We want a robotic lawn mower for people with small gardens, up to 300 m2, who'd rather not mow at all. It lives outside from spring to autumn in sun and rain, stays inside a buried boundary wire and should head home when it gets wet. It has to run an hour on our 18 V, 2.0 Ah slide-on tool pack (112 x 74 x 45 mm, 0.38 kg), which owners will take out for their drills. The dock exists already: two sprung contacts, 81 mm apart and 155 mm above the lawn, touch the mower's right side and give 20 V at 0.5 A. I want it full again within five hours.

It should cut at least 160 mm wide, with the height adjustable from 25 to 45 mm without tools, and not scalp the lawn on 10 mm bumps. It must climb 20 degrees, and not run away when somebody stops it there. There are children and pets around: the blades have to stand still within 2 seconds of a press on a big stop button or of the front being lifted. Keep it within 600 x 390 x 230 mm and 8.5 kg, so one person can carry it to the shed.

We're planning 60,000 a year. We're a plastics moulding shop that buys in its metal parts. Final assembly is by hand, with power screwdrivers and small presses, and nobody on that line can shim or adjust gears or bearings.

## Design

**1. What the lawn and the slope ask**

- At the 8.5 kg limit, a 20 degree slope pulls with 8.5 x 9.81 x sin 20 = 28.5 N. I add 8 N of rolling resistance, a tenth of the weight. On wheels of 102.5 mm radius that is 36.5 x 0.1025 / 2 = 1.9 N m each.
- The pack holds 18 x 2.0 = 36 Wh, so an hour leaves 36 W on average. I budget 32 W.
- The dock gives 10 W, so a charge takes 3.6 hours before losses.

**2. Three wheels, with the driven pair at the tail**

Four fixed wheels would scrub the grass at every turn, and a steered axle adds a drive. Two driven wheels and a free caster turn on the spot. The driven pair stands at the tail, because the weight shifts on to it uphill.

The disc sits between axle and caster, 180 mm ahead of the axle. The caster, 345 mm ahead, passes the blade shield by about 7 mm as it swivels.

**3. Torque without a large motor**

A direct hub motor would have to hold 1.9 N m. A worm gear would hold the mower on a slope, but wastes too much of 36 Wh. I choose three planetary stages of 15, 21 and 57 teeth: (1 + 57/15)^3 = 110.6 to 1.

- A 36 mm brushless motor gives 0.028 N m. With 72% efficiency, 0.028 x 110.6 x 0.72 = 2.2 N m, against 1.9 needed. Peak is 4.4 N m.
- 3,300 rpm becomes 30 rpm, or 0.32 m/s.
- One ring gear serves all three stages and centres on spigots, so the line has nothing to align.
- If the tail carries all the weight, each wheel takes 42 N. The outer bearing, a 6001, then sees 42 x 48 / 21 = 96 N, a small load for it. The 6201 locates the shaft and the 6001 has 0.5 mm to float, so there are no shims.

**4. Cutting with little power, away from feet**

A rigid bar hits stones with its whole inertia. Three small blades that swing on a disc give way. They sweep 180 mm at 2,600 rpm, driven directly by a motor rated at 0.09 N m. Each 3 g blade pulls on its M4 screw with 0.003 x 0.072 x 272^2 = 16 N.

The skirt stands 84 mm outside the blade circle at the sides. A comb of 48 teeth on the shield reaches 4 mm below the blades, with gaps of about 10 mm that let grass in. At the rear a toe guard reaches down to 36 mm above the lawn. At the top setting a small foot still fits under skirt, bumper and comb, 44, 55 and 46 mm up. That stays open: if a foot probe reaches the blades, skirt and bumper must come lower.

**5. Height and bumps in one unit**

Raising the whole body would also move the dock contacts, so only the cutting motor moves, with its disc and shield. Its cup has a six-start thread of 60 mm lead in a drum: 60 degrees of turn gives 10 mm, and three sprung leaves click at 20, 30, 40 and 50 mm.

The drum must also rise over bumps. As a slide it would be 36 mm long and pushed at a radius of 98 mm, so it would jam at any friction above 36 / (2 x 98) = 0.18. Wet, gritty plastic exceeds that. Two parallel links, 40 mm long, let it rise 12 mm level wherever it is pushed.

**6. One dry tub**

Gearmotors, main board, nose board and cutting unit all fasten to a single moulded tub. The deck closes it on a 4 mm sponge cord, pressed to 2.8 mm by twelve screws. The caster's dome is shut above, a cap with an O-ring closes the cutting well, and a membrane lets the tub breathe. The battery bay lies outside this seal under a hinged flap, with its own drain.

**7. Stopping, whatever the software does**

The stop key and the caster, which drops 8 mm when the nose is lifted, each carry a magnet near two Hall switches. One switch tells the processor. The other clears a latch that turns the motor bridges off and shorts the windings through resistors. A field means "run", so a lost magnet or wire also stops the mower.

A floating shell with switches would feel obstacles gently, but needs mounts and another seal. I fix the shell and sense wheel current. The price is a harder push: at the motors' peak it would be 2 x 4.4 / 0.1025 = 86 N. With children about, I limit the current to rated torque, which leaves 2 x 2.2 / 0.1025 = 43 N. On the level the processor lowers the limit further; how far, before ruts stop the mower, is to be tested.

**8. Leads and bought parts**

Each motor has one eight-core lead. The cutting motor's has a loose loop for half a turn and 42 mm of travel. Plugs are keyed. Coils in the nose find the wire, and two steel pins on the deck sense rain. Motors, bearings, seals, magnets, standard screws, retaining clips, plugs and the tilt switch are bought.

**Making it at 60,000 a year**

- Tub and drive wheels: PP-GF30, moulded, 3.5 mm walls. Slides form the tub's gearmotor seats.
- Shell, deck and flap: ASA for the sun, moulded, with 3 mm outer skins. Edges where mould halves shut on each other lean 3 degrees.
- Cup, drum, links and disc: PA6-GF30, moulded, for stiffness.
- Ring gears, carriers and most planets: sintered steel, with shapes that a punch can press. First-stage planets are acetal, for noise.
- Bearing housings: die-cast zinc. Seats and spigots are turned in one chucking, so that they share an axis.
- Output shafts: stainless steel 420, turned, hardened and ground.
- Blades, fork and contacts: stamped. Rain, link and caster pins, blade screws and the caster's stem: cold headed.

**Putting it together**

1. Press the bearings on to each output shaft, slip the set into its housing, stack the gears and screw both gearmotors to the tub.
2. Build the cutting unit, lower it into its well, screw it down and cap it.
3. Screw in the caster from below, then the boards, and plug in the leads.
4. Build the deck with battery holder, rain sensor, stop key and console. Plug it in and screw it on from below.
5. Add bumper, shell and charging contacts.
6. Fit shield, disc and blades, then battery, flap and wheels.

For service, the wheels come off with one screw each under a snap-on cover. With contacts and shell off, the deck lifts on leads long enough to unplug.

**Check against the brief**

- 300 m2: 0.32 x 0.18 x 3,600 = 207 m2 an hour before overlap, so two charges pass over 415 m2. Real coverage to be tested.
- One hour: 36 / 32 = 1.1 hours by budget, but only 36 / 36 = 1.0 if the wheel brakes take all of the spare 4 W. Not shown yet: an aged pack holds less, and the 32 W is to be worked out load by load, then tested in wet grass.
- Charge within five hours: about four with losses. To be tested.
- Pack and dock: the pack slides out by hand, and the contacts stand 81 mm apart and 155 mm high. Their strips end only 1.3 mm above that, so they must grow taller if the wheels sink further. To be tested on the dock.
- Cutting width: met, 180 mm against 160.
- Height: met, 20 to 50 mm against 25 to 45, without tools. The shield is turned from below, so the mower must be switched off and tipped first. On its back the caster slides in again and signals "run", so a ball tilt switch on the main board also keeps the latch cleared, from 70 degrees of tilt.
- Bumps: a 10 mm bump passes 6 mm under the comb at the lowest setting, so the float doesn't act and the grass there is cut to 10 mm instead of 20. If that scalps, the comb must reach lower. That it rides up cleanly on higher bumps is to be tested. At full height and full float the cutting lead passes only about 0.2 mm above the cup's rim. Mouldings vary more, so the rim, drawn square, must be rounded. Chafing to be tested.
- Climbing 20 degrees: torque covers a straight climb, 2.2 against 1.9 N m. With the current limited to rated torque, only that margin is left for turns and ruts on the slope. These, and grip on wet grass, to be tested.
- Not running away: missed. There is no holding brake. With shorted windings I expect a creep of a few centimetres a second. To be tested, and the price of an efficient gear. Switched off, or without its pack, the mower has no brake at all. So before release each wheel motor needs a spring-applied brake that current releases, within the 4 W between budget and pack. It has to hold 28.5 x 0.1025 / 2 / 110.6 = 0.013 N m on the motor's shaft. To be worked out: how it grips a shaft that ends inside the motor, and whether two fit in the 27 mm between the motors.
- Blades still within 2 s: I estimate 1.2 s, plus 0.2 s of delay after a lift. To be tested.
- Rain and boundary wire: provided for, but the drive home when wet is software, not shown here. Sun: all outside plastics but the ASA, such as console (PC-ABS), keypad film (PET), contact holders (PA6), bumper and wheel covers (PP), need UV-stabilised grades. Sealing and sensing to be tested.
- Size: met, 541 x 352 x 205 mm over handle, wheel covers and lugs, against 600 x 390 x 230.
- Mass: 7.5 kg estimated, against 8.5. To be weighed.
- No shimming or adjusting: met.

Three changes named above are not yet in the model: it still lacks the wheel brakes, the rounded rim and the UV-stabilised grades.

design.py (build123d, millimetres) builds the pieces and their assembly, and ends with product, the parts list, where each made piece names the folder of its shop programs. Part 1 of 4:

FILE: design.py
"""Robotic lawn mower for 300 m2: two driven wheels, one caster, a disc with three swinging blades.
x points forward, y to the left, z up; the origin lies on the lawn under the drive axle."""
import math
from functools import cache

from build123d import *


WALL, SKIN, FRAME_WALL = 2.5, 3, 3.5  # of small mouldings and flanges; of the large covers; of tub and wheels
COVE, RIB_COVE = 1.2, 0.8  # inside corners of mouldings: between walls; at ribs, and where room is short
DRAFT, SHUT = 1, 3  # the second on edges past which the halves of a mould shut on each other
SEAM = 0.6  # gap between covers
GATE_ROOM = 0.7  # taken off a piece where its gate's vestige would touch a neighbour
AXLE_Z = 102.5

# Shell. Outlines are lists of (x, y) or (x, y, corner radius); the nose lines give one half, from the tail end to the centre line.
SKIRT_Z, SKIRT_DRAFT, SKIRT_R = 44, 2, 6
SKIRT_LINE = [(90, 174), (180, 174), (260, 173), (310, 168), (355, 153), (392, 123), (413, 85), (421, 42), (424, 0)]
SHOULDER_LINE = [(90, 132), (180, 133), (250, 134), (295, 133), (335, 122), (363, 100), (379, 72), (386, 36), (388, 0)]
CREASE_LOW, CREASE_HIGH = (131, 0.033), (189, 0.078)  # height at x = 0 and fall, of the shoulder's two creases
SHOULDER_BULGE = 3.5
CROWN = [(80, 187), (200, 183), (290, 175), (350, 166), (430, 148)]  # x and height of the top's centre line
CROWN_R = 1400
SCOOP_X, SCOOP_Y, SCOOP_Z, SCOOP_R = 149, -142, 132, 9  # the corner of the hollow that the dock's blades sweep through
SCOOP_FALL, SCOOP_LEAN, SCOOP_BACK = 8, 4, 6
OPENING_Z = 172  # where the opening has this outline; it narrows downward
OPENING = [(60, -190), (121, -190), (122, -170), (127, -153, 4), (134, -146, 3), (152, -146),
           (156, -128), (290, -128), (293, -116, 10), (305, -101, 8), (281, -42, 14),
           (281, 42, 14), (310, 101, 7), (270, 124, 16), (222, 81, 22), (102, 84, 8), (106, 130), (122, 170), (121, 190), (60, 190)]
LIP_DEPTH, LIP_WALL = 6, 2
BADGE, BADGE_DEPTH = [(115, 93, 1.5), (208, 89, 1.5), (211, 108, 1.5), (117, 112, 1.5)], 0.8
SHELL_SCREWS = [(135, -151), (135, 151), (345, -106), (345, 106)]

# Bumper; its outline is seen from the front, in y and z
BUMPER = [(-123, 44), (-113, 44, 1), (-107, 55, 3), (107, 55, 3), (113, 44, 1), (123, 44), (96, 100, 22), (-96, 100, 22)]
BUMPER_SET_BACK = [(40, 17), (62, 11), (84, 5.5), (104, 4)]  # height, and distance behind the skirt's foot
RIB_PITCH, RIB_Z, RIB_X, RIB_W, FRAME_W = 50, (52, 86), (418, 414.5), 4.4, 4.4  # x: the foot of the middle rib, and of the outer ones
ARM_W, ARM_PAD = 22, 0.8
ARM_X, ARM_Y, ARM_DRAFT = (332, 360), 46, 0.5
BUMPER_SCREWS = [(x, side * ARM_Y) for side in (-1, 1) for x in ARM_X]

# Tub and deck meet at the rim, along the seal's centre line
RIM_Z, EAR_Z = 138, 131
FLOOR_Z, TROUGH_Z, TROUGH_X, TUB_R = 82, 69, 34, 4.5
SEAL_HALF = [(-70, 103, 22), (52, 103, 8), (64, 120, 8), (305, 120, 30), (378, 52, 30)]
GROOVE_W, GROOVE_WALL, SEAL_W, SEAL_H, SEAL_SQUEEZE = 4.4, 2, 4, 4, 1.2
KEEL_INSET, KEEL_T, KEEL_Z = 6.4, 1.8, (113, 128)  # the rib under the deck's flat part: its foot at the tail, and over the gearmotors
FLANGE_HALF = [(-77, 50, 40), (-89, 100, 20), (-89, 124.5, 6), (307, 124.5, 30), (383, 54, 30)]
DECK_SCREWS = [(x, side * y) for x, y in [(-73, 109), (44, 114), (130, 130), (220, 133), (304, 129), (376, 69)] for side in (-1, 1)]
POD_SCREW, EAVE_SCREW = DECK_SCREWS[6], DECK_SCREWS[4]  # the first also holds the contact carrier
BOSS_TOP = 150
GUARD_X, GUARD_Y, GUARD_Z, GUARD_RIBS = 73, 108, 36, (-100, -50, 0, 50, 100)  # the toe guard behind the blades
HANDLE_X, HANDLE_Y, HANDLE_BAR, HANDLE_DEPTH, HANDLE_FALL = -119, 62, 15, 14, 30

# Deck: x, height of the centre line, and its drop at the shoulders
DECK_TOP = [(50, 179.5, 1), (100, 173.5, 4), (160, 169.5, 4.5), (230, 166.5, 4), (310, 161, 4), (400, 143.5, 2)]
DECK_SHOULDER_Y, DECK_SHOULDER = 115, 38
SEAM_LINE = [(66, 96, 20), (81, 56, 20)]  # where the flap ends
RAMP = [(70, 160), (215, 160), (200, 168), (118, 172, 60), (86, 179, 25), (70, 179)]  # x and z; it carries the bulge on to the console
EAVE, EAVE_Z = [(108, -119.5), (111, -125, 5), (123, -136.5, 4), (151, -136.5), (151, -119.5)], RIM_Z + 4
POD_X, POD_Y, POD_Z, POD_R, POD_WALL = (149, 290), -137, (RIM_Z, 171), 16, 3.5
SOCKET_Y = -121.3  # the floor of the pod's socket
POD_PAD = [(163, -112), (228, -112), (222, -105, 8), (194, -93, 10), (159, -94, 6)]
RAIN_AT, RAIN_L, RAIN_W, RAIN_R, RAIN_Z = (118, -103), 43, 18, 7, 171
RAIN_PINS, RAIN_T, RAIN_SLEEVE = [(124.5, -103), (131, -103)], 1.2, (4.6, 3)
RAIN_PIN, RAIN_GROOVE = (2, 12, 3.2, 1.2), (1.7, 0.8, 2)  # shank, length, head, its height; diameter, width and depth below the head

# Battery flap: a drum about the axle, hollowed to a saddle between the two humps
HUMP_R, HUMP_Y, SHELF_Z = 95.5, 121.3, 176
SADDLE = [(-79, 132), (-71, 145), (-57, 155), (-40, 160), (-20, 161), (0, 160.5), (25, 159.5), (45, 163.5), (60, 171), (75, 181), (92, 192)]
SADDLE_RIM = [(-90, 133), (-82, 149), (-67, 168), (-47, 183), (-24, 193), (0, 197), (25, 197), (45, 197), (60, 198), (75, 202), (92, 208)]
SADDLE_RISE = [(0, 0), (25, 0), (50, 0.04), (75, 0.45), (100, 1.04), (125, 1.65)]  # y, and how far the saddle has risen to its rim
BULGE_Y, BULGE_Z, BULGE_X, BULGE_LEAN, BULGE_TAIL = 44, 178.5, -18, 18, 76
HINGE_X, HINGE_Z, HINGE_Y, HINGE_R, FLAP_OPEN = -95, 141, 118.5, 4, 90
KNUCKLE_W, KNUCKLE_PLAY, HINGE_SEAT, HINGE_BORE = 4, 0.3, 3, 3.5
CATCH_AT, CATCH_Z, CATCH_GAP = (48, 80), 153, 1
GRIP_X, GRIP_Y, GRIP_Z = -26, 20, 171  # the finger ledge on the bulge's tail
GUTTER_Y, GUTTER_Z, DAM_T, DAM_GAP, DRIP = 47, 168.5, 1.4, 0.5, (79.7, 2)  # under the seam; the flap's drip edge: its x and depth

# Console, keypad and stop key
SEAT_Z, CONSOLE_Z = 165, 183.5
CONSOLE_FOOT = [(91, -45, 16), (239, -45, 25), (239, 45, 25), (91, 45, 16)]
DIP, DIP_DEPTH = [(208, -45), (245, -56, 26), (245, 56, 26), (208, 45)], 0.6  # the shallow dip in the deck round the console's nose
CONSOLE_TOP = [(96, -40.5, 14), (229, -40.5, 20), (229, 40.5, 20), (96, 40.5, 14)]
FILM_X, FILM_Y, FILM_R, FILM_T = (99.5, 173), 36.5, 11, 0.25
KEY_X, KEY_L, KEY_W, KEY_R, KEY_Z = 203.5, 42, 73, 16.5, 189
DRAIN_X, DRAIN_Z = (197, 206), (170, 174.5)
BULKHEAD_X, GASKET_T, GASKET_W, GASKET_SQUEEZE = 178, 2, 4, 0.6
CONSOLE_BASE = SEAT_Z + GASKET_T - GASKET_SQUEEZE
CONSOLE_SCREWS = [(x, y) for x in (107, 168) for y in (-34, 34)]
DISPLAY_BOARD, DISPLAY_Z = (100, 176.5, -29.5, 29.5), 172.9
DISPLAY_SCREWS = [(x, y) for x in (105, 171) for y in (-24.5, 24.5)]
DIGITS_X, DIGITS_L, DIGITS_W = 148, 20, 51.5
BUTTONS, BUTTON_SLOT = [(115, y) for y in (-18, -6, 6, 18)], 14
KEY_POSTS, KEY_FLANGE, KEY_DRAFT, KEY_MAGNET = [(KEY_X, y) for y in (-20, 20)], (1.2, 1.6), 3, (187.5, 0, 177.6)
KEY_PIVOT, KEY_SWING, KEY_TAIL_GAP, KEY_STOPS = (230, 168.5), 5, 1.1, (180.6, 184, 15)  # x and z; degrees; room to swing back; x, x and y
TRUNNION_D, TRUNNION_Y, TRUNNION_PLAY = 3, (13, 16.5), 0.2
KEY_WALL, SPRING_OD, SPRING_WIRE, SPRING_FREE, SPRING_COILS = 2, 11, 0.7, 26, 7

# Charging contacts
CONTACT_X, CONTACT_Z = (180, 261), 155
CARRIER_FACE, COLLAR_FACE, HOLDER_FACE, LIP_FACE = -141, -151, -160, -170
CARRIER_ROOM = 0.8  # at each end of the carrier, whose nylon swells in the wet; its screw holds it in the middle
HOLDER_W, HOLDER_H, HOLDER_R, LIP_T = 36, 19, 8, 4.5
STRIP_W, STRIP_T, STRIP_TAIL, STRIP_END, STRIP_UP = 27, 0.8, 6.3, -130, 3.5  # the tail is a 6.3 x 0.8 tab to DIN 46244
HOLDER_SCREW, LEAD_HOLE = (-9, 2.2), (240, 151)  # x and z
STRIP_ANCHOR = 2  # the hole in a strip's tail that the holder's wall flows through

# Drive wheel, drawn along its own z, which is the distance from the mower's middle
LUG_R, TYRE_R, RIM_R = AXLE_Z, 94.5, 90
TYRE_Z = (130, 151, 172)
LUGS, LUG_ROOT, LUG_TIP = 24, 6.6, 3
WHEEL_TURN = {-1: 16, 1: 7}
COVER_R, COVER_FACE_R, COVER_Z, COVER_WALL = 84, 77, 176, 2
POCKET_R, POCKET_DEPTH, POCKET_W, SPOKE_W, CAP_R = (46, 75.5), 12, 23, 7.5, 36
DISH, WHEEL_HUB, WHEEL_RIBS, WHEEL_RIB_T = [(79, 169.5), (44, 156)], (142, 158), 12, 2
SHORT_RIB_R = 55  # short ribs carry the rim between the spokes
SNAP_R, SNAP_Z, SNAP_BEAD, HOOKS, HOOK_W = 32.5, 165, 0.6, 6, 9
BUSH_D, BUSH_FLATS, BUSH_END, BUSH_PLAY, BOSS_D = 16, 19, 2.5, 0.12, 25  # the steel bush in the hub, its hexagon and its round ends
WHEEL_NIP, WHEEL_WASHER = 0.4, (5.3, 15, 2)  # the shaft ends so far inside the bush
PRY_ANGLE, PRY_W, PRY_DEPTH = 120, 10, 2.7  # the screwdriver's notch in the cover's rim

# Wheel gearmotor, along the same z: three planetary stages
MODULE, SUN, PLANET, RING = 0.6, 15, 21, 57
STAGE_RATIO, ORBIT = 1 + RING / SUN, MODULE * (SUN + PLANET) / 2
STAGE_Z, STAGE_PITCH, FACE_W, PLATE_T, CARRIER_R = 62, 10.5, 6, 4, 14.6
PIN_D, PIN_L, PILOT_D, PILOT_L, PILOT_Z = 4, 10, 3, 30, 69
MOTOR_D, MOTOR_Z, MOTOR_SHAFT, MOTOR_FLAT, MOTOR_PILOT, MOTOR_SCREW_R = 36, (13.5, 57.5), 3, 1.1, 13, 11
RING_D, RING_Z, SPIGOT_R, SPIGOT_L, TIE_R = 47.8, (60, 91.5), 18.2, 1.5, 21.2
RING_L, TIE_HOLE = RING_Z[1] - RING_Z[0], 3.1
MOUNT_Z, MOUNT_D, MOUNT_T, MOUNT_SCREWS = 111, 48, 4, [(x, y) for x in (-27, 27) for y in (-15, 15)]
INNER_BEARING, OUTER_BEARING = (12, 32, 10, 18.4, 98), (12, 28, 8, 17.1, 120)  # 6201 and 6001: bore, outside, width, inner ring, z
LIP_SEAL, SEAL_SEAT, NOSE_END, NOSE_BORE, END_FLOAT = (12, 22, 7), 136.3, 137.5, 19, 0.5  # the 6201 locates the shaft, the 6001 floats
BORE_FIT, SHAFT_FIT = 0.01, 0.01  # over the bearings' sizes: H7 and k6
SHAFT_D, SHAFT_FLATS, SHAFT_COLLAR, SHAFT_Z, SHAFT_STUB = 12, 8.5, 15, (89.6, WHEEL_HUB[1] - WHEEL_NIP), 6
TRACK_D, TRACK_END, WHEEL_END_D, LEAD_IN = 11.96, 138.5, 11, 0.3  # the bearing passes over the seal's track, and the lip over the wheel's end
PINION_Z, GEAR_FLAT = STAGE_Z - 0.2, SHAFT_STUB - 0.2
PIN_HOLE, PILOT_SEAT, PILOT_BORE = PIN_D - 0.02, PILOT_D - 0.02, PILOT_D + 0.1
PLANET_PLAY, SPIGOT_PLAY, FLANGE_L, FLANGE_W = 0.05, 0.14, 63, 39
CORE_DRAFT, PLANET_GATE = 2, (3.8, 2.4, 0.7)  # in the motor plate's holes; the dimple round a quiet planet's gate: from the axis, across, deep
THRUST_WASHER, TIE_THREAD, PILOT_HOLE, WHEEL_THREAD = (32.6, 11, 0.5), 8, 11, (12, 14.5)

# Cutting unit. Cup, shield and disc are drawn with z = 0 at the blades
DISC_X, CUT_HEIGHT, HEIGHTS, FLOAT = 180, 40, (20, 50), 12
LEAD, STARTS, CREST_R, ROOT_R, GROOVE_MOUTH, GROOVE_FLOOR, FLUTE = 60, 6, 34.5, 32, 5.9, 3, 1.6
CUP_Z, CUP_FLOOR, CUP_BORE, CUP_RIM_R = (16, 82), 27, 29.7, 37
DRUM_Z, DRUM_BORE, DRUM_R, STUD_Z = (HEIGHTS[1] + CUP_Z[0], HEIGHTS[0] + CUP_Z[1]), 34.8, 37.6, 74
LINK_X, LINK_Z, LINK_L, LINK_H, LINK_Y, LINK_PIN, LINK_PLAY = 44, (90, 138), 40, 8, (18.4, 22), (4, 48), 0.15  # the parallel links; x and z of the drum's pins
LINK_HEAD, LINK_SEAT_Y = (7, 1.4, 0.4), LINK_Y[1] + 0.3  # a pin's head: diameter, height, chamfer; head and clip stand clear of the link
LINK_GROOVE = (3.2, 0.65, 2 * LINK_SEAT_Y)  # for DIN 6799 3.2: diameter, width, distance from the head
LINK_CLIP = (7, 0.6, 2.7, 3.4)  # outside, thickness, and its opening at throat and mouth
LINK_TILT = math.degrees(math.asin(FLOAT / 2 / LINK_L))  # they lie level halfway up
POST_X, POST_Z = LINK_X + math.sqrt(LINK_L**2 - (FLOAT / 2) ** 2), [z + FLOAT / 2 for z in LINK_Z]  # the fixed pins
CHEEK_Y, CHEEK_R, LINK_GRIP, DRUM_GAP = (14.8, 18.2), 5.3, 0.04, 1.2
POST_FOOT, POST_SCREWS, POST_PEGS = (64, 101.5, -39, 39, 14), [(72, -31), (72, 31), (96.5, 0)], [(90, -27), (90, 27)]
LEAF_ANGLE, LEAF_SWEEP, LEAF_R, LEAF_T, LEAF_Z, LEAF_PRELOAD = 52, 30, 41.5, 1.6, (92.5, 101.5), 0.5
WELL_LINE = [(-46.5, -46.5, 30), (103, -46.5, 20), (103, 46.5, 20), (-46.5, 46.5, 30)]
WELL_TOP, CAP_FOOT, CAP_TOP, CAP_PLAY, CAP_LEAD_Z = 132, 124, 158, 0.3, 149  # the lead clears the cup's rim at the top of height and float
CAP_SCREWS = [(x, y) for x in (-12, 78) for y in (-52, 52)]
CUTTER_D, CUTTER_L, CUTTER_SHAFT, CUTTER_FLAT, CUTTER_SCREW_R = 48, 38, 8, 3, 17
SHIELD_R, SHIELD_KNEE, SHIELD_RIBS, SHIELD_SCREW_R = 98, 85, 48, 27
TOOTH_R, TOOTH_Z, TOOTH_T = 92.5, -4, 2.4  # the comb on the shield's rim reaches below blades and screws
HUB_R, HUB_Z, HUB_SCREW_R, HUB_PILOT, M4_CLEAR = 18, (9.5, 15.5, 22), 13, 14, 4.5
DISC_R, DISC_Z, PIVOT_R = 75, 2, 65
BLADE_L, BLADE_W, BLADE_T, BLADE_REACH, BLADE_BEVEL, BLADE_SEAT = 35, 18, 0.7, 24.5, 25, 1
CUTTER_END, HUB_PLAY, BLADE_HOLE, BLANK_M4 = HUB_Z[0] - WALL, 0.04, 6.3, 3.55
BLADE_SCREW, BLADE_SOCKET, CUTTER_PILOT = (6, 11, 2.6, 7), (3, 2), 17  # shoulder, head, its height, thread length; key and depth

# Caster, drawn about its swivel axis
CASTER_X, TRAIL, CASTER_R, CASTER_W, CASTER_PIN, DROP = 345, 24, 35, 28, 6, 8
FORK_T, FORK_W, FORK_Z, FORK_BEND, FORK_HOLE = 2.5, 38, 76, 2.5, 8.2
FORK_LEG = [(12, 71), (12, 64, 6), (-19, 26, 7), (-34, 29, 7), (-16, 65, 6), (-16, 71)]
STEM_D, STEM_Z, STEM_COLLAR, STEM_SHANK, STEM_HEAD = 9.96, (74.4, 119), 16, 8, 11
SLEEVE_BORE, SLEEVE_D, SLEEVE_Z, SLEEVE_FLANGE, SLEEVE_W = 10.1, 15.2, (81, 104), (83.5, 86.5), 21
SLEEVE_SCREWS, DOME_BORE, DOME_Z = [(0, -26), (0, 26)], 19.2, 127.5
SLEEVE_END = SLEEVE_SCREWS[1][1] + SLEEVE_W / 2 - 1  # flats on the flange's ends leave room for its gate's vestige
CLIP_Z, CAP_GROOVE = SLEEVE_Z[1] + DROP, (9.2, 1.4, 115.3)  # the groove for the magnet's clip: diameter, width, z
PIN_GROOVE = (5, 0.75, FORK_W + 2 * FORK_T + 0.3)  # for DIN 6799 5: diameter, width, distance from the head
PIN_CLIP = (11, 0.7, 3.8, 4.8)  # outside, thickness, and its opening at throat and mouth

# Battery, its holder and the boards
PACK_X, PACK_Y, PACK_Z, PACK_TRAVEL = (-35, 77), 37, (128.6, 134.6, 174), 24
BAY, BAY_Z, KERB_Z = (-61, 77.6, -41, 41), 126, 147
GUIDE_X, GUIDE_Z, GUIDE_PLAY = (-40, -5, 30), 141, 0.15  # tapered ribs centre the pack before its foot meets the holder
RAIL_X, RAIL_Y, TERMINAL_X, TERMINAL_Y, TERMINAL_T = (30, 52), 24.4, (48, 61, 75), (-12, 0, 12), 1
LATCH_X, LATCH_W, LATCH_Z, LEDGE_Z = -24, 16, (126.6, 130.5, 132), 128.8  # z of the tooth's tip and of the tongue's faces
TAB_X, TAB_WINDOW, TAB_SEAL_W = TERMINAL_X[1] + 7, (7.6, 28, 1), 3.2  # the terminals' tabs, and their window in the deck
RAIL_SCREWS = [(x, y) for x in (-29, TAB_X) for y in (-32, 32)]
SUMP_AT, SUMP_Z, SUMP_RING = (-53, 0), BAY_Z - WALL - 0.3, (8, 1.5)  # the bay drains through a standpipe of the tub
VENT_AT, VENT_Z, VENT = (20, 65), RIM_Z + WALL + 1.5, (6, 12, 0.3)  # hole, membrane, its thickness
LEAD_CLIPS = [(x, 100) for x in (160, 240)]
BOARD_T, BOARD_R, BOARD_HOLE, VH_PITCH, VH_HOLE = 1.6, 2, 3.2, 3.96, 1.7
MAIN_BOARD, MAIN_Z, MAIN_SCREWS = (32, 122, -88, 88), 96, [(x, y) for x in (37, 117) for y in (-83, 83)] + [(37, 0), (117, 0)]
NOSE_BOARD, NOSE_Z, NOSE_SCREWS = (297, 332.5, -78, 78), 123.5, [(302, -52), (302, 52), (327.5, -28), (327.5, 28)]

# Thread-forming screws: diameter, head, head height, pilot hole, clearance hole, boss
SMALL, MEDIUM, LARGE = (2.9, 5.5, 2.41, 2.3, 3.3, 6), (3.5, 6.6, 2.9, 2.8, 4, 7.5), (4.2, 8, 3.49, 3.35, 4.8, 8.4)
# Small bought parts
MAGNET, MAGNET_SEAT, HINGE_PIN = (8, 5), 8.15, (3, 12)
SENSOR_MAGNET, SENSOR_SEAT = (10, 5), 10.15
GROMMET_SLOT, GROMMET_PANEL, GROMMET_FLANGE, LEAD_D = (23, 9, 4.4), 1.5, (1.5, 1.8), 4.5  # an 8-way plug passes the slot; the flange's reach and thickness
POD_GROMMET_Y, CAP_GROMMET_X = -119.55, WELL_LINE[0][0] + CAP_PLAY + 1.15  # the outer faces of their seats
MOUNT_RING, CAP_RING = (48, 2), (140, 2)  # O-rings: bore and cord
CAP_GLAND = (1.3, 3.8, 1.2)  # the second one's seat in the well's mouth: width, depth, and length of the lead-in
INSERT, CIRCLIP_GROOVE, STEM_GROOVE = (5.6, 8.1, 12), (33.7, 1.3), (9.6, 1.1)  # M4 heat-set insert: hole, length, boss; grooves for DIN 472 32 and DIN 471 10
# Keyed plugs on the boards, one size for each kind of circuit: pins, x, y, and the turn of the pin row from x
MAIN_PLUGS = {"right motor": (8, 42, -62, 90), "left motor": (8, 42, 62, 90), "cutting motor": (8, 112, -45, 90), "display": (10, 112, 35, 90),
              "nose": (6, 100, 81, 0), "charge": (4, 105, -81, 0), "rain": (2, 92, -81, 0), "battery": (3, 100, 0, 90)}
DISPLAY_PLUG, NOSE_PLUG, PLUG_H = (10, 128, 10, 90), (6, 304, 30, 90), 11
TILT_SWITCH, TILT_AT = (5.3, 11), (70, 62)  # it stands upright on the main board: diameter and height; x and y


def tan(degrees):
    return math.tan(math.radians(degrees))


def polar(r, degrees):
    return r * math.cos(math.radians(degrees)), r * math.sin(math.radians(degrees))


def ring_of(r, count, start=0):
    return [polar(r, start + 360 * k / count) for k in range(count)]


def rectangle(x0, x1, y0, y1, r=0):
    return [(x0, y0, r), (x1, y0, r), (x1, y1, r), (x0, y1, r)]


def centred(length, width, r=0, at=(0, 0)):
    return rectangle(at[0] - length / 2, at[0] + length / 2, at[1] - width / 2, at[1] + width / 2, r)


def both_sides(half):
    """A whole outline from its left half, which runs from the tail to the nose."""
    return [(x, -y, *r) for x, y, *r in half] + half[::-1]


SIDE = Plane(origin=(0, 0, 0), x_dir=(1, 0, 0), z_dir=(0, -1, 0))  # outlines in x and z; heights run to the right side
FRONT = Plane.YZ  # outlines in y and z; heights run forward
STANDING = (Align.CENTER, Align.CENTER, Align.MIN)
UP, DOWN, LEFT, RIGHT, AHEAD = (0, 0, 1), (0, 0, -1), (0, 1, 0), (0, -1, 0), (1, 0, 0)


def outline(corners, inset=0.0, z=0.0):
    """A closed wire of lines and corner arcs, moved inward by inset."""
    spots = [Vector(c[0], c[1], z) for c in corners]
    hand = math.copysign(1, sum(a.cross(b).Z for a, b in zip(spots, spots[1:] + spots[:1])))
    bends = []
    for k, corner in enumerate(corners):
        come, go = (spots[k] - spots[k - 1]).normalized(), (spots[(k + 1) % len(spots)] - spots[k]).normalized()
        turn = math.atan2(come.cross(go).Z, come.dot(go))
        tip = spots[k] + Vector(0, 0, hand).cross(come + go) * (inset / (1 + come.dot(go)))
        if len(corner) > 2 and corner[2]:
            r = max(corner[2] - inset * hand * math.copysign(1, turn), 0.3)
            leg = r * math.tan(abs(turn) / 2)
            bends.append((tip - come * leg, tip + (go - come).normalized() * r * (1 / math.cos(turn / 2) - 1), tip + go * leg))
        else:
            bends.append((tip,))
    edges = []
    for bend, following in zip(bends, bends[1:] + bends[:1]):
        edges += [Edge.make_three_point_arc(*bend)] if len(bend) > 1 else []
        edges.append(Edge.make_line(bend[-1], following[0]))
    return Wire(edges)


def sketch(corners, z=0.0, inset=0.0, on=Plane.XY):
    """An outline as a face to extrude, z above its plane."""
    face = Face(on * outline(corners, inset, z))
    return face if face.normal_at().dot(on.z_dir) > 0 else -face


def half_section(profile, inset=0.0):
    """An outline in r and z, to revolve about z."""
    return sketch(profile, inset=inset, on=SIDE)


def prism(corners, z0, z1, draft=0.0, inset=0.0, on=Plane.XY):
    """An outline extruded from z0 to z1, narrowing on its way by the draft angle."""
    if not draft:
        return Solid.extrude(Face(on * outline(corners, inset, z0)), on.z_dir * (z1 - z0))
    return Solid.make_loft([on * outline(corners, inset, z0), on * outline(corners, inset + abs(z1 - z0) * tan(draft), z1)], ruled=True)


def peg(at, d, z0, z1, draft=0.0, on=Plane.XY):
    """A round boss or core pin of diameter d at z0, narrowing toward z1 by the draft angle."""
    foot = Plane(on.from_local_coords((at[0], at[1], z0)), x_dir=on.x_dir, z_dir=on.z_dir * math.copysign(1, z1 - z0))
    if not draft:
        return Solid.make_cylinder(d / 2, abs(z1 - z0), foot)
    return Solid.make_cone(d / 2, d / 2 - abs(z1 - z0) * tan(draft), abs(z1 - z0), foot)


def turned(profile, inset=0.0):
    return Solid.revolve(half_section(profile, inset), 360, Axis.Z)


def common(first, *others):
    for other in others:
        first = first.intersect(other)
        first = Compound(first.solids()) if len(first.solids()) > 1 else first.solids()[0]
    return first


def coved(core, way, r=COVE):
    """A core with the edges of its far end rounded, so that the room it forms has no sharp corner."""
    return core.fillet(r, core.faces().sort_by(Axis((0, 0, 0), way))[-1].edges())


def coved_roof(core, r=COVE):
    """The same for a core whose top is made of several faces."""
    edges = [edge for face in core.faces() if face.normal_at().Z > 0.5 for edge in face.edges()]
    return core.fillet(r, [edge for edge in edges if edges.count(edge) == 1])


def footed(wall, corners, z, way, r=COVE):
    """A wall that stands on a plate at z and runs from it along way, with its cove and a patch of the plate that has this outline."""
    patch = prism(corners, z, z - way[2], inset=-WALL - 2 * r)
    joined = patch.fuse(wall)
    return joined.fillet(r, [edge for face in joined.faces() for ring in face.inner_wires() for edge in ring.edges()])


def roots(piece):
    """The edges where walls and bosses stand on a piece's base plate."""
    return [edge for ring in piece.faces().filter_by(Plane.XY).sort_by(Axis.Z)[1].inner_wires() for edge in ring.edges()]


def curve(points):
    return Edge.make_spline([Vector(p) for p in points], parameters=list(range(len(points))))


def nose_wire(half, inset, height, fall=0.0):
    """The flowing outline of the nose, open end closed by a line, in a plane that falls toward the front."""
    line = Edge.make_spline([Vector(x, y) for x, y in both_sides(half[:-1])[: len(half) - 1] + half[::-1]])
    spots = [line.position_at(k / 32) + Vector(0, 0, inset).cross(line.tangent_at(k / 32)) for k in range(33)]
    spots = [Vector(half[0][0] if k in (0, 32) else p.X, p.Y) for k, p in enumerate(spots)]
    spots = [Vector(p.X, p.Y, height - fall * p.X) for p in spots]
    return Wire([curve(spots), Edge.make_line(spots[-1], spots[0])])


def link(a, b, width):
    """The outline of a bar with round ends at a and b."""
    along = (Vector(b) - Vector(a)).normalized() * (width / 2)
    across = Vector(-along.Y, along.X)
    return [(p.X, p.Y, width / 2 - 0.1)
            for p in (Vector(a) - along - across, Vector(b) + along - across, Vector(b) + along + across, Vector(a) - along + across)]


def about_z(shape, count, start=0):
    return [shape.rotate(Axis.Z, start + 360 * k / count) for k in range(count)]


def boss(at, screw, tip, root, on=Plane.XY):
    return peg(at, screw[5], tip, root, -0.6, on)


def pilot(at, screw, mouth, floor, on=Plane.XY):
    return peg(at, screw[3] + 0.1, mouth, floor, 0.6, on)


def flatted(d, flats, z=0.0):
    """The section of a round shaft or hole with flats at the given x."""
    return Face(Wire.make_circle(d / 2, Plane.XY.offset(z))).intersect(sketch(rectangle(*flats, -d, d), z)).faces()[0]


def lead_in(d, z, way, flats=None):
    """The mouth of a pressed bore that runs from z along way: a chamfer that ends in a land, so that its punch has no feather edge."""
    def rim(wider, at):
        if flats:
            return flatted(d + 2 * wider, (flats[0] - wider, flats[1] + wider), at).outer_wire()
        return Wire.make_circle(d / 2 + wider, Plane.XY.offset(at))
    return Solid.make_loft([rim(1.5 * LEAD_IN, z), rim(LEAD_IN / 2, z + way * LEAD_IN)], ruled=True)


# The skin. Each body takes an inset, so that the same body less a wall is the room inside it.
@cache
def crown(inset=0.0):
    sections = []
    for x, z in CROWN:
        edge, top = 200, z - inset
        left, right = Vector(x, edge, top - edge**2 / (2 * CROWN_R)), Vector(x, -edge, top - edge**2 / (2 * CROWN_R))
        sections.append(Wire([Edge.make_three_point_arc(left, (x, 0, top), right),
                              *Wire.make_polygon([right, (x, -edge, 0), (x, edge, 0), left], close=False).edges()]))
    return Solid.make_loft(sections)


@cache
def scoop(grown=0.0):
    corners = [(-200, SCOOP_Z - (SCOOP_Y + 200) * tan(SCOOP_FALL)), (SCOOP_Y, SCOOP_Z), (SCOOP_Y + 70 * tan(SCOOP_LEAN), SCOOP_Z + 70), (-200, SCOOP_Z + 70)]
    block = prism(corners, SCOOP_X - 20, 440, inset=-grown, on=FRONT)
    back = [(SCOOP_X - rise * tan(SCOOP_BACK), SCOOP_Z + rise) for rise in (100, -30)]
    block = common(block, prism([*back, (450, SCOOP_Z - 30), (450, SCOOP_Z + 100)], 0, 250, inset=-grown, on=SIDE))
    corner = block.vertices().sort_by_distance((SCOOP_X, SCOOP_Y, SCOOP_Z))[0]
    return block.fillet(SCOOP_R + grown, [e for e in block.edges() if e.distance_to(corner) < 1e-3])


@cache
def shell_body(inset=0.0):
    skirt = skirt_body(inset, SKIRT_Z - 5 * bool(inset), 200)
    lean, sections = (CREASE_LOW[0] - 9 - SKIRT_Z) * tan(SKIRT_DRAFT), []
    for f, across in ((-0.3, 1.08), (0.5, 1.27), (1.3, 1.75)):  # across: the wall, measured level
        half = [(a[0] + (b[0] - a[0]) * f, a[1] + (b[1] - a[1]) * f) for a, b in zip(SKIRT_LINE, SHOULDER_LINE)]
        half[0] = (half[0][0] - 5, half[0][1])
        plane = [a + (b - a) * f for a, b in zip(CREASE_LOW, CREASE_HIGH)]
        sections.append(nose_wire(half, inset * across + lean * (1 - f) - 4 * SHOULDER_BULGE * f * (1 - f), *plane))
    above = Solid.make_loft(sections)
    below = prism([(70, 20), (440, 20), (440, CREASE_LOW[0] - 5 - 440 * CREASE_LOW[1]), (70, CREASE_LOW[0] - 5 - 70 * CREASE_LOW[1])], -200, 200, on=SIDE)
    whole = common(skirt, above.fuse(below), crown(inset))
    body = whole.cut(scoop(inset))
    return body.fillet(COVE, new_edges(whole, scoop(inset), combined=body)) if inset == SKIN else body


def shell_opening():
    return prism(OPENING, 200, SKIRT_Z - 10, SHUT, -(200 - OPENING_Z) * tan(SHUT))


def pod_notch():
    low, high = ((z - CONTACT_Z) * tan(SHUT) for z in (POD_Z[0], 200))
    sides = [(POD_X[0] - low, POD_Z[0], POD_R), (POD_X[1] + low, POD_Z[0], POD_R), (POD_X[1] + high, 200), (POD_X[0] - high, 200)]
    return prism(sides, 120, 150, inset=-1.4, on=SIDE)


def skirt_corners():
    """What rounds the skirt's two tail corners."""
    x = OPENING[1][0] - (OPENING_Z - SKIRT_Z) * tan(SHUT) + 2.7
    return prism([(x - 10, SKIRT_Z - 2), (x + 8, SKIRT_Z - 2), (x + 8, SKIRT_Z - 0.1),
                  (x, SKIRT_Z - 0.1, SKIRT_R), (x - 2.5, SKIRT_Z + 9), (x - 8, SKIRT_Z + 9)], -190, 190, on=SIDE)


def bumper_gap(inset=-SEAM):
    (y0, z0), (y1, z1, r) = BUMPER[5:7]
    y = y0 + 10 * (y0 - y1) / (z1 - z0)
    return prism([(-y, z0 - 10), (y, z0 - 10), (y1, z1, r), (-y1, z1, r)], 360, 440, inset=inset, on=FRONT)


@cache
def bumper_body(inset=0.0):
    return Solid.make_loft([nose_wire(SKIRT_LINE, back + inset, z) for z, back in BUMPER_SET_BACK])


@cache
def deck_top(inset=0.0):
    sections = []
    for x, z, drop in DECK_TOP:
        y, top = DECK_SHOULDER_Y - inset * tan(DECK_SHOULDER / 2), z - inset
        left, right = Vector(x, y, top - drop), Vector(x, -y, top - drop)
        out = Vector(0, 30, -30 * tan(DECK_SHOULDER))
        rest = [right, right + Vector(0, -out.Y, out.Z), (x, -y - 30, 100), (x, y + 30, 100), left + out, left]
        sections.append(Wire([Edge.make_three_point_arc(left, (x, 0, top), right), *Wire.make_polygon(rest, close=False).edges()]))
    return Solid.make_loft(sections)


def seam_across(y, shift):
    """The seam between flap and deck, from the left side to the right."""
    line = [(SEAM_LINE[0][0], y, 0), *SEAM_LINE]
    return [(x + shift, v, r) for x, v, r in line + [(x, -v, r) for x, v, r in line[::-1]]]


def bulge_section(inset=0.0):
    y = BULGE_Y + 35 * tan(BULGE_LEAN)
    return prism([(-y, BULGE_Z - 35), (y, BULGE_Z - 35), (BULGE_Y, BULGE_Z, 4), (-BULGE_Y, BULGE_Z, 4)], -80, 220, inset=inset, on=FRONT)


def pod_section(short=0.0):
    return rectangle(POD_X[0] + short, POD_X[1] - short, *POD_Z, POD_R)


def skirt_body(inset, z0, z1):
    return Solid.make_loft([nose_wire(SKIRT_LINE, inset + (z - SKIRT_Z) * tan(SKIRT_DRAFT), z) for z in (z0, z1)], ruled=True)


@cache
def deck_body(inset=0.0):
    """The dome of the deck, from the flap's seam to the nose."""
    side = SEAL_HALF[3][1]
    plan = seam_across(side, SEAM + WALL / 2) + both_sides(SEAL_HALF[3:])
    below = 5 * bool(inset)
    walls = prism(plan, RIM_Z - below, 200, DRAFT, inset - WALL / 2 - below * tan(DRAFT))
    ramp = common(bulge_section(inset), prism(RAMP, -60, 60, inset=inset, on=SIDE))
    pod = prism([(POD_X[0], 150), (POD_X[1], 150), (POD_X[1], POD_Z[1], POD_R), (POD_X[0], POD_Z[1], POD_R)], 85, 130, inset=inset, on=SIDE)
    pod = common(pod, prism([(-135, 140), (-84, 140), (-84, 160), (-122, POD_Z[1] + 3), (-135, POD_Z[1] + 3)], 140, 300, inset=inset, on=FRONT))
    pad = prism(POD_PAD, POD_Z[1] - inset, 155, -25, inset)
    mound = prism(centred(RAIN_L, RAIN_W, RAIN_R, RAIN_AT), RAIN_Z - inset, 156, -18, inset - 1.5)
    gutter = prism(rectangle(BAY[1], 95, -GUTTER_Y, GUTTER_Y), RIM_Z - below, GUTTER_Z - inset, 0.6, inset - below * tan(0.6))
    dome, ramp, pod = (common(walls, body) for body in (deck_top(inset), ramp, pod))
    if inset == SKIN:  # the inside has coves
        dome, gutter, pod = coved_roof(dome), coved(gutter, UP), coved(pod, RIGHT)
    return dome.fuse(ramp, pod, pad, mound, gutter)


@cache
def flap_body(inset=0.0):
    base, r = RIM_Z + WALL, HUMP_R - inset
    front = math.sqrt(r**2 - (SHELF_Z - inset - AXLE_Z) ** 2)
    drum = Wire([Edge.make_three_point_arc((-r, AXLE_Z), (0, AXLE_Z + r), (front, SHELF_Z - inset)),
                 *Wire.make_polygon([(front, SHELF_Z - inset), (88, SHELF_Z - inset), (88, AXLE_Z), (-r, AXLE_Z)], close=False).edges()])
    drum = Solid.extrude(Face(SIDE.offset(-124) * drum), (0, -248, 0))
    sections = []
    rise = [(-y, g) for y, g in SADDLE_RISE[:0:-1]] + SADDLE_RISE
    for k, (y, g) in enumerate(rise):
        before, after = rise[max(k - 1, 0)], rise[min(k + 1, len(rise) - 1)]
        rate = (after[1] - before[1]) / (after[0] - before[0])
        spots = [Vector(a) + (Vector(b) - Vector(a)) * g for a, b in zip(SADDLE, SADDLE_RIM)]
        inward = [(spots[min(i + 1, len(spots) - 1)] - spots[max(i - 1, 0)]).normalized().cross(Vector(0, 0, 1)) for i in range(len(spots))]
        spots = [p + n * inset * math.hypot(1, rate * (Vector(b) - Vector(a)).dot(n)) for p, n, a, b in zip(spots, inward, SADDLE, SADDLE_RIM)]
        rest = Wire.make_polygon([spots[-1], (spots[-1].X, 100), (spots[0].X, 100), spots[0]], close=False)
        sections.append(SIDE.offset(y) * Wire([curve(spots), *rest.edges()]))
    tail = prism([(BULGE_X - 30 / tan(BULGE_TAIL), BULGE_Z - 30), (86, BULGE_Z - 30), (86 + 10 * bool(inset), BULGE_Z + 3),
                  (BULGE_X + 3 / tan(BULGE_TAIL), BULGE_Z + 3)], -70, 70, inset=inset, on=SIDE)
    bulge = common(bulge_section(inset), tail)
    if inset in (0, SKIN):
        bulge = bulge.fillet(RIB_COVE if inset else 3, [e for e in bulge.faces().sort_by(Axis.X)[0].edges() if e.center().Z > BULGE_Z - 25])
    hollowed = Solid.make_loft(sections)
    saddle = common(drum, hollowed)
    if inset == SKIN:  # the inside has coves behind the creases and along the flanks
        saddle = saddle.fillet(2 * COVE, [e for e in new_edges(drum, hollowed, combined=saddle) if e.center().Z > base + 10 and e.center().X < 85])
    body = saddle.fuse(bulge)
    if not inset:
        body = body.fillet(COVE, new_edges(saddle, bulge, combined=body))
    body = common(body, prism(rectangle(-120, 100, -HUMP_Y, HUMP_Y), base - 5 * bool(inset), 210, DRAFT, inset))
    if inset == SKIN:
        flanks = body.faces().sort_by(Axis.Y)
        body = body.fillet(COVE, [e for face in (flanks[0], flanks[-1]) for e in face.edges() if e.center().Z > base and e.center().X < 85])
    return body


@cache
def console_body(inset=0.0):
    return Solid.make_loft([outline(CONSOLE_FOOT, inset, SEAT_Z - inset / 2), outline(CONSOLE_TOP, inset, CONSOLE_Z - inset)], ruled=True)


@cache
def tub_body(inset=0.0):
    walls = prism(both_sides(SEAL_HALF), RIM_Z + 5 * bool(inset), TROUGH_Z - 5, DRAFT, GROOVE_W / 2 + inset - (RIM_Z - EAR_Z + 5 * bool(inset)) * tan(DRAFT))
    slope = FLOOR_Z - TROUGH_Z
    trough = [(-TROUGH_X - slope, FLOOR_Z, 10), (-TROUGH_X, TROUGH_Z, 10), (TROUGH_X, TROUGH_Z, 10), (TROUGH_X + slope, FLOOR_Z, 10)]
    body = common(walls, prism([(-90, FLOOR_Z), *trough, (400, FLOOR_Z), (400, 160 if inset else EAR_Z + 1), (-90, 160 if inset else EAR_Z + 1)],
                               -130, 130, inset=inset, on=SIDE))
    floor = [e for e in body.edges() if e.bounding_box().max.Z < FLOOR_Z + inset + 0.1
             and not (e.geom_type == GeomType.LINE and abs(e.center().Y) < 1 and abs(e.center().X) < 60)]
    return body.fillet(TUB_R - inset, floor)


def handle_slab(top, bottom):
    """What lies between two depths under the handle's sloping top."""
    def line(depth):
        knee = FLANGE_HALF[0][0]
        return [(-60, EAR_Z + WALL - depth), (knee, EAR_Z + WALL - depth), (-140, EAR_Z + WALL - depth - (knee + 140) * tan(HANDLE_FALL))]
    return prism(line(top) + line(bottom)[::-1], -HANDLE_Y - 5, HANDLE_Y + 5, on=SIDE)


# Covers and chassis
def make_shell():
    with BuildPart() as shell:
        add(shell_body())
        add(shell_body(SKIN), mode=Mode.SUBTRACT)
        lip = common(prism(OPENING, 200, 150, 0.6, inset=-LIP_WALL - 0.4), crown(SKIN / 2), prism(rectangle(95, 320, -108, 127), 150, 200, -DRAFT))
        add(lip.cut(crown(LIP_DEPTH)))
        add([common(boss(at, LARGE, EAR_Z + WALL, 190), shell_body(SKIN / 2)) for at in SHELL_SCREWS])
        add([common(pilot(at, LARGE, EAR_Z, 190), shell_body(SKIN + 0.5)) for at in SHELL_SCREWS], mode=Mode.SUBTRACT)
        add([shell_opening(), pod_notch(), bumper_gap(), skirt_corners()], mode=Mode.SUBTRACT)
        add(prism(BADGE, 170, 200).cut(crown(BADGE_DEPTH)), mode=Mode.SUBTRACT)
    return shell.part


def arm_faces(x):
    """The heights of a bumper arm's underside and top, which its draft draws apart"""
    rise = (x - ARM_X[0] + 7) * tan(ARM_DRAFT)
    return FLOOR_Z - ARM_PAD - WALL - rise, FLOOR_Z - ARM_PAD + rise


def make_bumper():
    top = FLOOR_Z - ARM_PAD
    inside = [(-BUMPER[5][0] - 5, 34), (BUMPER[5][0] + 5, 34), *BUMPER[6:]]
    with BuildPart() as bumper:
        add(skirt_body(0, 41, 103))
        add(prism(inside, 370, 430, -0.7, FRAME_W + 0.3, FRONT).cut(bumper_body()), mode=Mode.SUBTRACT)
        add(prism(BUMPER, 370, 430, 0.7, -0.3, FRONT), mode=Mode.INTERSECT)
        for y in (-RIB_PITCH, 0, RIB_PITCH):
            x = RIB_X[bool(y)]
            side = prism([(395, RIB_Z[0] - 0.4), (x, RIB_Z[0], 2), (x + 1.5, RIB_Z[1], 2), (395, RIB_Z[1] + 6)], -y - 6, -y + 6, on=SIDE)
            add(common(side, prism(centred(RIB_W, 60, at=(y, 70)), x - 12, x + 3, 2, on=FRONT)))
        add(bumper_body(WALL), mode=Mode.SUBTRACT)
        for y in (-ARM_Y, ARM_Y):  # two arms reach back under the tub
            x = ARM_X[0] - 7
            arm = prism(rectangle(y - ARM_W / 2, y + ARM_W / 2, top - WALL, top), x, 425, -ARM_DRAFT, on=FRONT)
            cheek = prism([(x, top - 1), (425, top - 1), (425, top - 20), (x, top - 5)], -70, 70, on=SIDE)
            cheeks = [common(cheek, prism(centred(1.2, 60, at=(y + d, 70)), x, 426, -ARM_DRAFT, on=FRONT)) for d in (-8, 8)]
            add(common(arm.fuse(*cheeks), bumper_body(WALL / 2)))
        add([peg(at, MEDIUM[4], top - 5, top + 1) for at in BUMPER_SCREWS], mode=Mode.SUBTRACT)
    return bumper.part


def rim_band(outer, inner, z0, z1, draft=0.0):
    """A ring along the seal's line, between two insets."""
    line = both_sides(SEAL_HALF)
    return prism(line, z0, z1, draft, outer).cut(prism(line, z0, z1, -draft, inner))


def ear(at, z0, z1, width=11):
    """A tab from the rim out to a screw."""
    root = outline(both_sides(SEAL_HALF), -GROOVE_W).closest_points(Vertex(*at, 0))[0]
    return prism(link((root.X, root.Y), at, width), z0, z1)


def socket():
    return coved(prism(pod_section(), -POD_Y, -SOCKET_Y, DRAFT, POD_WALL, SIDE), LEFT, RIB_COVE)


def under_pod(back, top):
    """The room under the charging pod, whose ends lean in toward the top."""
    low, high = ((sum(POD_Z) / 2 - z) * tan(SHUT) for z in (RIM_Z - 1, top))
    return prism([(back - low, RIM_Z - 1), (POD_X[1] + low, RIM_Z - 1), (POD_X[1] + high, top), (back - high, top)], SEAL_HALF[3][1] - 1, 200, on=SIDE)


def grommet_port(at, face, outer, inner, on):
    """A lead's slot, in a seat as thin as its grommet wants"""
    slot = centred(*GROMMET_SLOT, at)
    return prism(slot, face, outer, inset=-GROMMET_FLANGE[0] - 0.6, on=on).fuse(prism(slot, face, inner, on=on))


def pod_port():
    return grommet_port(LEAD_HOLE, -POD_GROMMET_Y, -POD_GROMMET_Y + 3, -POD_GROMMET_Y - 4, SIDE)


def tab_window():
    return centred(*TAB_WINDOW, (TAB_X, 0))


def spring_seat(at, z0, z1):
    """A cross that stands inside a spring's end"""
    across = SPRING_OD - 2 * SPRING_WIRE - 0.6
    return [prism(centred(*size, at=at), z0, z1, DRAFT) for size in ((across, 1.4), (1.4, across))]


def rain_guard():
    """A kerb round the battery bay, and the dam behind the gutter that takes what runs in at the flap's seam"""
    open_bay = [(BAY[0], BAY[2], 4), (BAY[1] + 20, BAY[2]), (BAY[1] + 20, BAY[3]), (BAY[0], BAY[3], 4)]
    kerb = footed(prism(open_bay, RIM_Z + WALL, KERB_Z, DRAFT, -WALL), open_bay, RIM_Z + WALL, UP).cut(prism(open_bay, RIM_Z + 1, KERB_Z, -DRAFT, -0.05))
    low, high = SHELF_Z - SKIN - DAM_GAP, BULGE_Z - SKIN - DAM_GAP
    half = [(GUTTER_Y, GUTTER_Z - 1), (GUTTER_Y, low), (BULGE_Y - SKIN, low), (BULGE_Y - SKIN - 1, high)]
    x = BAY[1] + (GUTTER_Z - RIM_Z) * tan(0.6)
    dam = common(prism(half + [(-y, z) for y, z in half[::-1]], x - 1, x + 3, on=FRONT),
                 prism(rectangle(x, x + DAM_T, 0.5 - GUTTER_Y, GUTTER_Y - 0.5), GUTTER_Z, high, 0.6))
    return [common(kerb, prism(rectangle(-70, BAY[1] + WALL / 2, -50, 50), RIM_Z, KERB_Z)), dam]


def pack_guides():
    y, wall = PACK_Y + GUIDE_PLAY, BAY[3] + 0.5
    ribs = [prism([(side * v, z) for v, z in ((y, BAY_Z), (wall, BAY_Z), (wall, KERB_Z), (y + 0.15, GUIDE_Z))], -70, 70, on=FRONT) for side in (-1, 1)]
    return [common(rib, prism(centred(1.8, 100, at=(x, 0)), BAY_Z, KERB_Z, 0.5)) for rib in ribs for x in GUIDE_X]


def key_seats():
    """Two cradles for the stop key's trunnions, and two narrow posts that it lands on, where no grit stays"""
    (x, z), (x0, x1, y), r = KEY_PIVOT, KEY_STOPS, (TRUNNION_D + TRUNNION_PLAY) / 2
    landing = z + (CONSOLE_Z - WALL - KEY_FLANGE[1] - z) / math.cos(math.radians(KEY_SWING)) - (x - x0) * tan(KEY_SWING)
    slot = prism([(x - r, z - r, r - 0.05), (x + r, z - r, r - 0.05), (x + r, z + 2), (x - r, z + 2)], -20, 20, on=SIDE)
    cradles = [prism(rectangle(x - 3, x + 3, side * (TRUNNION_Y[0] + TRUNNION_PLAY), side * (TRUNNION_Y[1] - 0.8)), SEAT_Z, z + 0.8, 0.5).cut(slot)
               for side in (-1, 1)]
    return cradles + [prism(rectangle(x0, x1, side * y - 0.9, side * y + 0.9), SEAT_Z, landing, 0.5) for side in (-1, 1)]

def make_deck():
    plate, wall_y = (RIM_Z, RIM_Z + WALL), SEAL_HALF[3][1]
    on_plate = [at for at in DECK_SCREWS if at not in (POD_SCREW, EAVE_SCREW)]
    with BuildPart() as deck:
        extrude(sketch(both_sides(FLANGE_HALF), RIM_Z), WALL)
        add([ear(at, *plate) for at in on_plate if at[0] > 100])
        add(deck_body())
        fillet(deck.edges(Select.NEW), COVE)
        add(prism(rectangle(EAVE[0][0] - 1, POD_X[1] + 1, -140, -wall_y - 1), RIM_Z - 1, RIM_Z + 5).cut(deck_body()), mode=Mode.SUBTRACT)
        add(rain_guard())
        add(rim_band(-0.9, 0.9, EAR_Z + WALL + SEAL_H - SEAL_SQUEEZE, RIM_Z))  # the tongue that presses the seal
        # charging pod, and the eave that closes the shoulder behind it
        eave = common(prism(EAVE, EAVE_Z, 175, DRAFT), deck_top(0.3))
        add(eave.cut(common(prism([(x, y + 5 * (y > -120), *r) for x, y, *r in EAVE], RIM_Z, 175, DRAFT, 2), deck_top(WALL))))
        flank = prism(rectangle(EAVE[0][0] + 1.5, POD_X[1] + 5, -wall_y - 1.4, -wall_y), RIM_Z, 165, -0.6)  # widens upward under eave and pod
        add(common(flank, deck_top(WALL / 2), under_pod(EAVE[0][0], 165)))
        extrude(sketch(pod_section(), -POD_Y, on=SIDE), wall_y - 1 + POD_Y)
        add(deck_body(SKIN), mode=Mode.SUBTRACT)
        add(socket(), mode=Mode.SUBTRACT)
        add(pod_port(), mode=Mode.SUBTRACT)
        # a keel keeps the flat part down on the seal, and leads the deck into the tub
        keel = rim_band(KEEL_INSET, KEEL_INSET + KEEL_T, RIM_Z + 1, KEEL_Z[0], 0.5)
        depth = [(-80, KEEL_Z[0]), (-52, KEEL_Z[0]), (-30, KEEL_Z[1]), (42, KEEL_Z[1]), (46, RIM_Z + 1), (-80, RIM_Z + 1)]
        add(common(keel, prism(depth, -110, 110, on=SIDE)))
        fillet(deck.edges(Select.NEW), RIB_COVE)
        # the vent's seat
        add(peg(VENT_AT, VENT[1] + 1, VENT_Z, plate[1], -DRAFT))
        add([peg(VENT_AT, VENT[0], VENT_Z, RIM_Z), peg(VENT_AT, VENT[1] - 3, RIM_Z, VENT_Z - WALL)], mode=Mode.SUBTRACT)
        # battery bay, with its drain and the seat of the terminals' gasket
        bay = prism(rectangle(*BAY, 4), RIM_Z, BAY_Z - WALL, DRAFT, -WALL)
        add([bay, common(footed(bay, rectangle(*BAY), RIM_Z, DOWN), prism(rectangle(BAY[0] + 5, BAY[1] - 10, -50, 50), BAY_Z, RIM_Z + 1))])
        add([boss(at, SMALL, BAY_Z - 10, BAY_Z - 1) for at in RAIL_SCREWS])
        seat = BAY_Z - GASKET_T + GASKET_SQUEEZE
        add(prism(tab_window(), BAY_Z - 1, seat - WALL, DRAFT, -TAB_SEAL_W - 1.8))
        nipple = SUMP_RING[0] / 2
        add(Pos(*SUMP_AT) * turned([(0, BAY_Z - 1), (nipple, BAY_Z - 1), (nipple, SUMP_Z - 3), (nipple - 0.5, SUMP_Z - 4.5), (0, SUMP_Z - 4.5)]))
        add(coved(prism(rectangle(*BAY, 4), RIM_Z + 4, BAY_Z, DRAFT), DOWN), mode=Mode.SUBTRACT)
        add(pack_guides())
        add([pilot(at, SMALL, BAY_Z, BAY_Z - 8.3) for at in RAIL_SCREWS], mode=Mode.SUBTRACT)
        add([prism(tab_window(), seat, BAY_Z + 1, inset=-TAB_SEAL_W - 0.3), prism(tab_window(), seat - WALL - 1, BAY_Z),
             peg(SUMP_AT, SUMP_RING[0] - 3, SUMP_Z - 5, BAY_Z + 1)], mode=Mode.SUBTRACT)
        add(peg(CATCH_AT, 11.5, CATCH_Z, RIM_Z + 1, -DRAFT))
        fillet(deck.edges(Select.NEW), COVE)
        add([peg(CATCH_AT, MAGNET_SEAT, CATCH_Z, CATCH_Z - MAGNET[1]), peg(CATCH_AT, 6.5, CATCH_Z, plate[1], DRAFT)], mode=Mode.SUBTRACT)
        add(prism(DIP, SEAT_Z - WALL, 175).cut(deck_top(DIP_DEPTH)), mode=Mode.SUBTRACT)
        # the console's seat, with the stop key's seats and those of its springs
        add(common(prism(CONSOLE_FOOT, SEAT_Z - WALL, 185, -DRAFT, -WALL), deck_body(WALL / 2)))
        add(coved(prism(CONSOLE_FOOT, SEAT_Z, 190, -DRAFT, -0.5), DOWN, RIB_COVE), mode=Mode.SUBTRACT)
        add(prism(rectangle(DISPLAY_BOARD[0] + 12, DISPLAY_BOARD[1] - 12, -25, 25, 4), SEAT_Z - 4, SEAT_Z + 1), mode=Mode.SUBTRACT)
        with Locations(*[(*at, SEAT_Z) for at in CONSOLE_SCREWS]):
            Hole(SMALL[4] / 2, WALL + 1)
        add(key_seats())
        add([rib for at in KEY_POSTS for rib in spring_seat(at, SEAT_Z, SEAT_Z + 5)])
        # rain sensor's seat
        extrude(sketch(centred(RAIN_L, RAIN_W, RAIN_R, RAIN_AT), RAIN_Z - RAIN_T), RAIN_T + 3, mode=Mode.SUBTRACT)
        extrude(sketch(link(*RAIN_PINS, 6), RAIN_Z), -8, mode=Mode.SUBTRACT)
        # screw bosses
        for at in on_plate:
            add([peg(at, MEDIUM[5], RIM_Z + 1, BOSS_TOP, DRAFT), peg(at, MEDIUM[5], RIM_Z + 1, EAR_Z + WALL, DRAFT)])
        add([common(boss(EAVE_SCREW, MEDIUM, EAR_Z + WALL, 170), deck_top(WALL / 2)), boss(POD_SCREW, MEDIUM, EAR_Z + WALL, RIM_Z + 1)])
        add([*[pilot(at, MEDIUM, EAR_Z, BOSS_TOP - 2) for at in on_plate], common(pilot(EAVE_SCREW, MEDIUM, EAR_Z, 170), deck_top(WALL + 0.5))],
            mode=Mode.SUBTRACT)
        add(peg(POD_SCREW, MEDIUM[4], RIM_Z + 6, EAR_Z, -0.5), mode=Mode.SUBTRACT)
    return deck.part


def hinge_bore(d, side):
    return peg((HINGE_X, HINGE_Z), d, -side * (HINGE_Y - HINGE_PIN[1] / 2 - 1), -side * (HINGE_Y + HINGE_PIN[1] / 2 + 1), on=SIDE)


def flap_plan():
    """It ends the flap at the seam, with an edge that leans back under the top."""
    return prism([(-200, -200), (-200, 200), *seam_across(200, 0)], 200, 130, SHUT, -(200 - BULGE_Z) * tan(SHUT))


def make_flap():
    low, base = HINGE_Z - HINGE_R, RIM_Z + WALL
    knuckle = [(HINGE_X - 9, low), (HINGE_X + HINGE_R, low, 3.5), (HINGE_X + HINGE_R, base + 0.2),
               (-76, base + 0.2), (-76, 159), (HINGE_X - 1, HINGE_Z + 8, 8), (HINGE_X - 9, low + 3)]
    with BuildPart() as flap:
        add(flap_body())
        for side in (-1, 1):  # the knuckle's tail meets the tub when the flap stands open
            add(common(prism(knuckle, -130, 130, on=SIDE), prism(centred(60, KNUCKLE_W, at=(HINGE_X, side * HINGE_Y)), low, 170, 0.6)))
            add(hinge_bore(HINGE_BORE, side), mode=Mode.SUBTRACT)
        ledge = [(BULGE_X, GRIP_Z), (BULGE_X, GRIP_Z + 4), (GRIP_X + 0.1, GRIP_Z + 1.8, 0.8), (GRIP_X, GRIP_Z)]  # a finger lifts the flap here
        add(common(prism(ledge, -30, 30, on=SIDE), prism(centred(40, 2 * GRIP_Y, at=(GRIP_X, 0)), GRIP_Z, BULGE_Z, DRAFT)))
        add(flap_body(SKIN), mode=Mode.SUBTRACT)
        # an edge that drips into the deck's gutter
        add(prism(rectangle(DRIP[0], 85, 5 - BULGE_Y, BULGE_Y - 5), BULGE_Z - SKIN + 0.5, BULGE_Z - SKIN - DRIP[1], DRAFT))
        add(flap_plan(), mode=Mode.INTERSECT)
        add(common(peg(CATCH_AT, 11.5, CATCH_Z + CATCH_GAP, 200, -0.6), flap_body(SKIN / 2)))
        add(peg(CATCH_AT, MAGNET_SEAT, CATCH_Z, CATCH_Z + CATCH_GAP + MAGNET[1]), mode=Mode.SUBTRACT)
        add(common(peg(CATCH_AT, 6.8, CATCH_Z, 200, 0.6), flap_body(SKIN + 0.5)), mode=Mode.SUBTRACT)
    return flap.part


def axle_plane(side):
    """Where a gearmotor and its wheel lie: z runs outward along the axle."""
    return Plane(origin=(0, 0, AXLE_Z), x_dir=(1, 0, 0), z_dir=(0, side, 0))


def axle_window(side):
    """The part of the flank that a slide forms."""
    return prism(rectangle(-36, 36, TROUGH_Z - 10, EAR_Z + 0.6), -side * (SEAL_HALF[0][1] - 3.9), -side * 200, -0.7, on=SIDE)


def cap_ear(at, width):
    """The outline that ties one of the well cap's screws to the well's wall"""
    return link((at[0], math.copysign(WELL_LINE[2][1], at[1])), at, width)
